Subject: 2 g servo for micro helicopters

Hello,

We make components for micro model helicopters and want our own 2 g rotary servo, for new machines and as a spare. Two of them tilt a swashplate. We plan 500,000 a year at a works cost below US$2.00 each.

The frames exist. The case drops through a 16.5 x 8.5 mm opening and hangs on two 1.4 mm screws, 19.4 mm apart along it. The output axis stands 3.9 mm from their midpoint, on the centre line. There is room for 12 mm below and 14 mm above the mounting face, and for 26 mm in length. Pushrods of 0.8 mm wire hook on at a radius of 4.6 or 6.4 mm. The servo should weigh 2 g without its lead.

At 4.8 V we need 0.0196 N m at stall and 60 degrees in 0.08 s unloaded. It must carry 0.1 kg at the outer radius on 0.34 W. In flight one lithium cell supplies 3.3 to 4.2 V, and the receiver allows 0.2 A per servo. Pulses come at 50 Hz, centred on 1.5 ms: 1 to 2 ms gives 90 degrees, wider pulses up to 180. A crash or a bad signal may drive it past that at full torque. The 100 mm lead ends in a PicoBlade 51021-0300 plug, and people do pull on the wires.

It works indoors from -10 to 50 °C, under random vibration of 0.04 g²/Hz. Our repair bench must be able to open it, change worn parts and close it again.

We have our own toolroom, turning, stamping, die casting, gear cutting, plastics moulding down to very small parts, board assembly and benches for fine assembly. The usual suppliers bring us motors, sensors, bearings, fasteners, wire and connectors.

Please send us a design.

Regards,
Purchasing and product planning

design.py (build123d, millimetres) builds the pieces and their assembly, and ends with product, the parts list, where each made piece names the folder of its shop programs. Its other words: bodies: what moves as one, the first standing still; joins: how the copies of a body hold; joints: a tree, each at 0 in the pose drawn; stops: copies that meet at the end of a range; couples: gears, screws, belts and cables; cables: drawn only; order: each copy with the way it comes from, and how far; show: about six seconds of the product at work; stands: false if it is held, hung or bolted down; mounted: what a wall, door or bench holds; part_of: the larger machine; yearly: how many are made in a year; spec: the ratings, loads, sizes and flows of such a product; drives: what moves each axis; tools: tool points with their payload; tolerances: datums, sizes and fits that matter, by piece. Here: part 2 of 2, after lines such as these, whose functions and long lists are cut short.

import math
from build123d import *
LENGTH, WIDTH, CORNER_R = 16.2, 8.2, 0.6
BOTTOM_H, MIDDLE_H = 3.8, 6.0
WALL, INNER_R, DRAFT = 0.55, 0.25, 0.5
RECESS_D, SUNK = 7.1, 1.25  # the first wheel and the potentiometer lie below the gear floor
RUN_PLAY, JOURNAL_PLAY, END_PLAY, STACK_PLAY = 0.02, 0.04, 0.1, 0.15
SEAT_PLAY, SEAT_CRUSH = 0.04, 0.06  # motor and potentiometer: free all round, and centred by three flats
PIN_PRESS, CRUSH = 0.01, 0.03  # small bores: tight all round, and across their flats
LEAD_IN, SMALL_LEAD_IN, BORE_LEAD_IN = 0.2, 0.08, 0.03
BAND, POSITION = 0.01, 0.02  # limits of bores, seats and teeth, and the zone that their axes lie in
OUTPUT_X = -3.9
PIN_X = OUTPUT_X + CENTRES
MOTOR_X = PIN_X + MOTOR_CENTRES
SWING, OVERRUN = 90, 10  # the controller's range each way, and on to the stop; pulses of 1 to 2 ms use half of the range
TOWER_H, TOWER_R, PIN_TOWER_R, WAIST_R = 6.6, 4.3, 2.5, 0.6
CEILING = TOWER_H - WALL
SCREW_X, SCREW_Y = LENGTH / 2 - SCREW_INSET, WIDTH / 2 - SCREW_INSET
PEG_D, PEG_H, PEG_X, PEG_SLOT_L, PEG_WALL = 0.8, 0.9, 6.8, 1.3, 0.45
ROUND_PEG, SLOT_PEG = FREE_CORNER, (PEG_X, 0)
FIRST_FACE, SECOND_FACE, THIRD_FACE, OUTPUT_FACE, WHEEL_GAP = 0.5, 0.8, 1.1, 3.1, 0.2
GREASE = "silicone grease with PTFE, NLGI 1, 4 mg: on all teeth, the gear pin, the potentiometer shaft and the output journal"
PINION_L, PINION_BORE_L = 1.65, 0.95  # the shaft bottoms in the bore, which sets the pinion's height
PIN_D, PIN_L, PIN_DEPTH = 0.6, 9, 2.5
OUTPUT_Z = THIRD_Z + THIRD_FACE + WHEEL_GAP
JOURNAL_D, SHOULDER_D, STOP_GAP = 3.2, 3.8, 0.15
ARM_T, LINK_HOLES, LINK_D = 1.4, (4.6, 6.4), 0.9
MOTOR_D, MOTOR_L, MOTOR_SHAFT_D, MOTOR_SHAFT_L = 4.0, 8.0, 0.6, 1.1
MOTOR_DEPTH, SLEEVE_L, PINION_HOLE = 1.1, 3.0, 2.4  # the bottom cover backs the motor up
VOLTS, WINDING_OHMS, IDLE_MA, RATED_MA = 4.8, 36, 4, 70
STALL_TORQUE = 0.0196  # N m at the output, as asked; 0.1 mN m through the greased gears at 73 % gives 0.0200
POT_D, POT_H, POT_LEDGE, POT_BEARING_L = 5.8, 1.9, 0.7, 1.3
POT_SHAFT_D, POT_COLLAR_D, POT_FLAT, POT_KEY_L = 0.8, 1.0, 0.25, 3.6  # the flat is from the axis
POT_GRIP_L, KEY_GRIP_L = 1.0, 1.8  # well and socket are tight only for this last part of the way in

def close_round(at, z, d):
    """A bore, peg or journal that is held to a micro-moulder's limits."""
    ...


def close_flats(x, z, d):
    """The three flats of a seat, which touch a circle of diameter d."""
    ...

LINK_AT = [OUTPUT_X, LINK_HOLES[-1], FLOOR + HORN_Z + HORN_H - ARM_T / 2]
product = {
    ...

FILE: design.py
    "show": [
        {"move": {"output": SWING / 2}, "seconds": 0.8},
        {"move": {"output": -SWING / 2}, "seconds": 1.0},
        {"move": {"output": SWING}, "seconds": 1.4},
        {"move": {"output": -SWING}, "seconds": 1.8},
        {"move": {"output": 0}, "seconds": 1.0},
    ],
    # A micro-moulder's limits. The teeth hold BAND on the radius about their bore, run-out included, against a master gear.
    # Nylon pieces are conditioned to room air before they are gauged and fitted; damp then moves the centres by 0.01 either way.
    # With every limit and all running play at its worst, a mesh closes by 0.03 or opens by 0.09.
    "tolerances": {
        "Middle case": {"datums": [[SCREW_X, SCREW_Y / 2, MIDDLE_H], *[[x, y + PEG_D / 2, MIDDLE_H + PEG_H / 2] for x, y in (ROUND_PEG, SLOT_PEG)]],
                        "features": [close_round((PIN_X, 0), MIDDLE_H - PIN_DEPTH + LEAD_IN, PIN_D - PIN_PRESS),
                                     *close_flats(OUTPUT_X, MIDDLE_H - SUNK - POT_H + POT_GRIP_L / 2, POT_D - SEAT_CRUSH),
                                     *close_flats(MOTOR_X, MIDDLE_H - MOTOR_DEPTH - SLEEVE_L / 2, MOTOR_D - SEAT_CRUSH),
                                     *[close_round(peg, MIDDLE_H + PEG_H / 2, PEG_D) for peg in (ROUND_PEG, SLOT_PEG)]]},
        "Top cover": {"datums": [[0, (WIDTH - WALL) / 2, 0], *[[x, y + (PEG_D + RUN_PLAY) / 2, PEG_H / 2] for x, y in (ROUND_PEG, SLOT_PEG)]],
                      "features": [close_round((PIN_X, 0), CEILING, PIN_D + RUN_PLAY),
                                   close_round((OUTPUT_X, 0), TOWER_H, JOURNAL_D + JOURNAL_PLAY),
                                   close_round(ROUND_PEG, PEG_H / 2, PEG_D + RUN_PLAY),
                                   close_round((PEG_X + (PEG_SLOT_L - PEG_D - RUN_PLAY) / 2, 0), PEG_H / 2, PEG_D + RUN_PLAY)]},  # the slot, by its outer end
        # The pinion's bore is never tighter than drawn, which strains it 1.7 %; at its widest the knurl still bites 0.05.
        "Motor pinion": {"features": [{**close_round((0, 0), PINION_L - PINION_BORE_L / 2, MOTOR_SHAFT_D - PIN_PRESS), "size": [0, 2 * BAND]}]},
        "First gear": {"features": [close_round((0, 0), FIRST_FACE, PIN_D + RUN_PLAY)]},
        "Second gear": {"features": [close_round((0, 0), SECOND_FACE, POT_SHAFT_D + RUN_PLAY)]},
        "Third gear": {"features": [close_round((0, 0), THIRD_FACE, PIN_D + RUN_PLAY)]},
        "Output gear": {"features": [close_round((0, 0), POT_KEY_L - KEY_GRIP_L / 2, POT_SHAFT_D - PIN_PRESS),
                                     close_round((0, 0), TOWER_H - OUTPUT_Z, JOURNAL_D)]},
    },
    "stands": False,
    "mounted": ["Top cover-1"],
    "part_of": "model helicopter",
    "spec": {
        "grams": 2,
        "volts": VOLTS,
        "watts": round(VOLTS * RATED_MA / 1000, 2),
        "celsius": [-10, 50],
        "g2_per_hz": 0.04,
        "grease": GREASE,
        "loads": [{"on": "Horn-1", "newtons": round(1000 * STALL_TORQUE / LINK_HOLES[-1], 1), "way": [1, 0, 0], "at": LINK_AT},
                  {"joint": "output", "newton_metres": STALL_TORQUE}],
    },
}
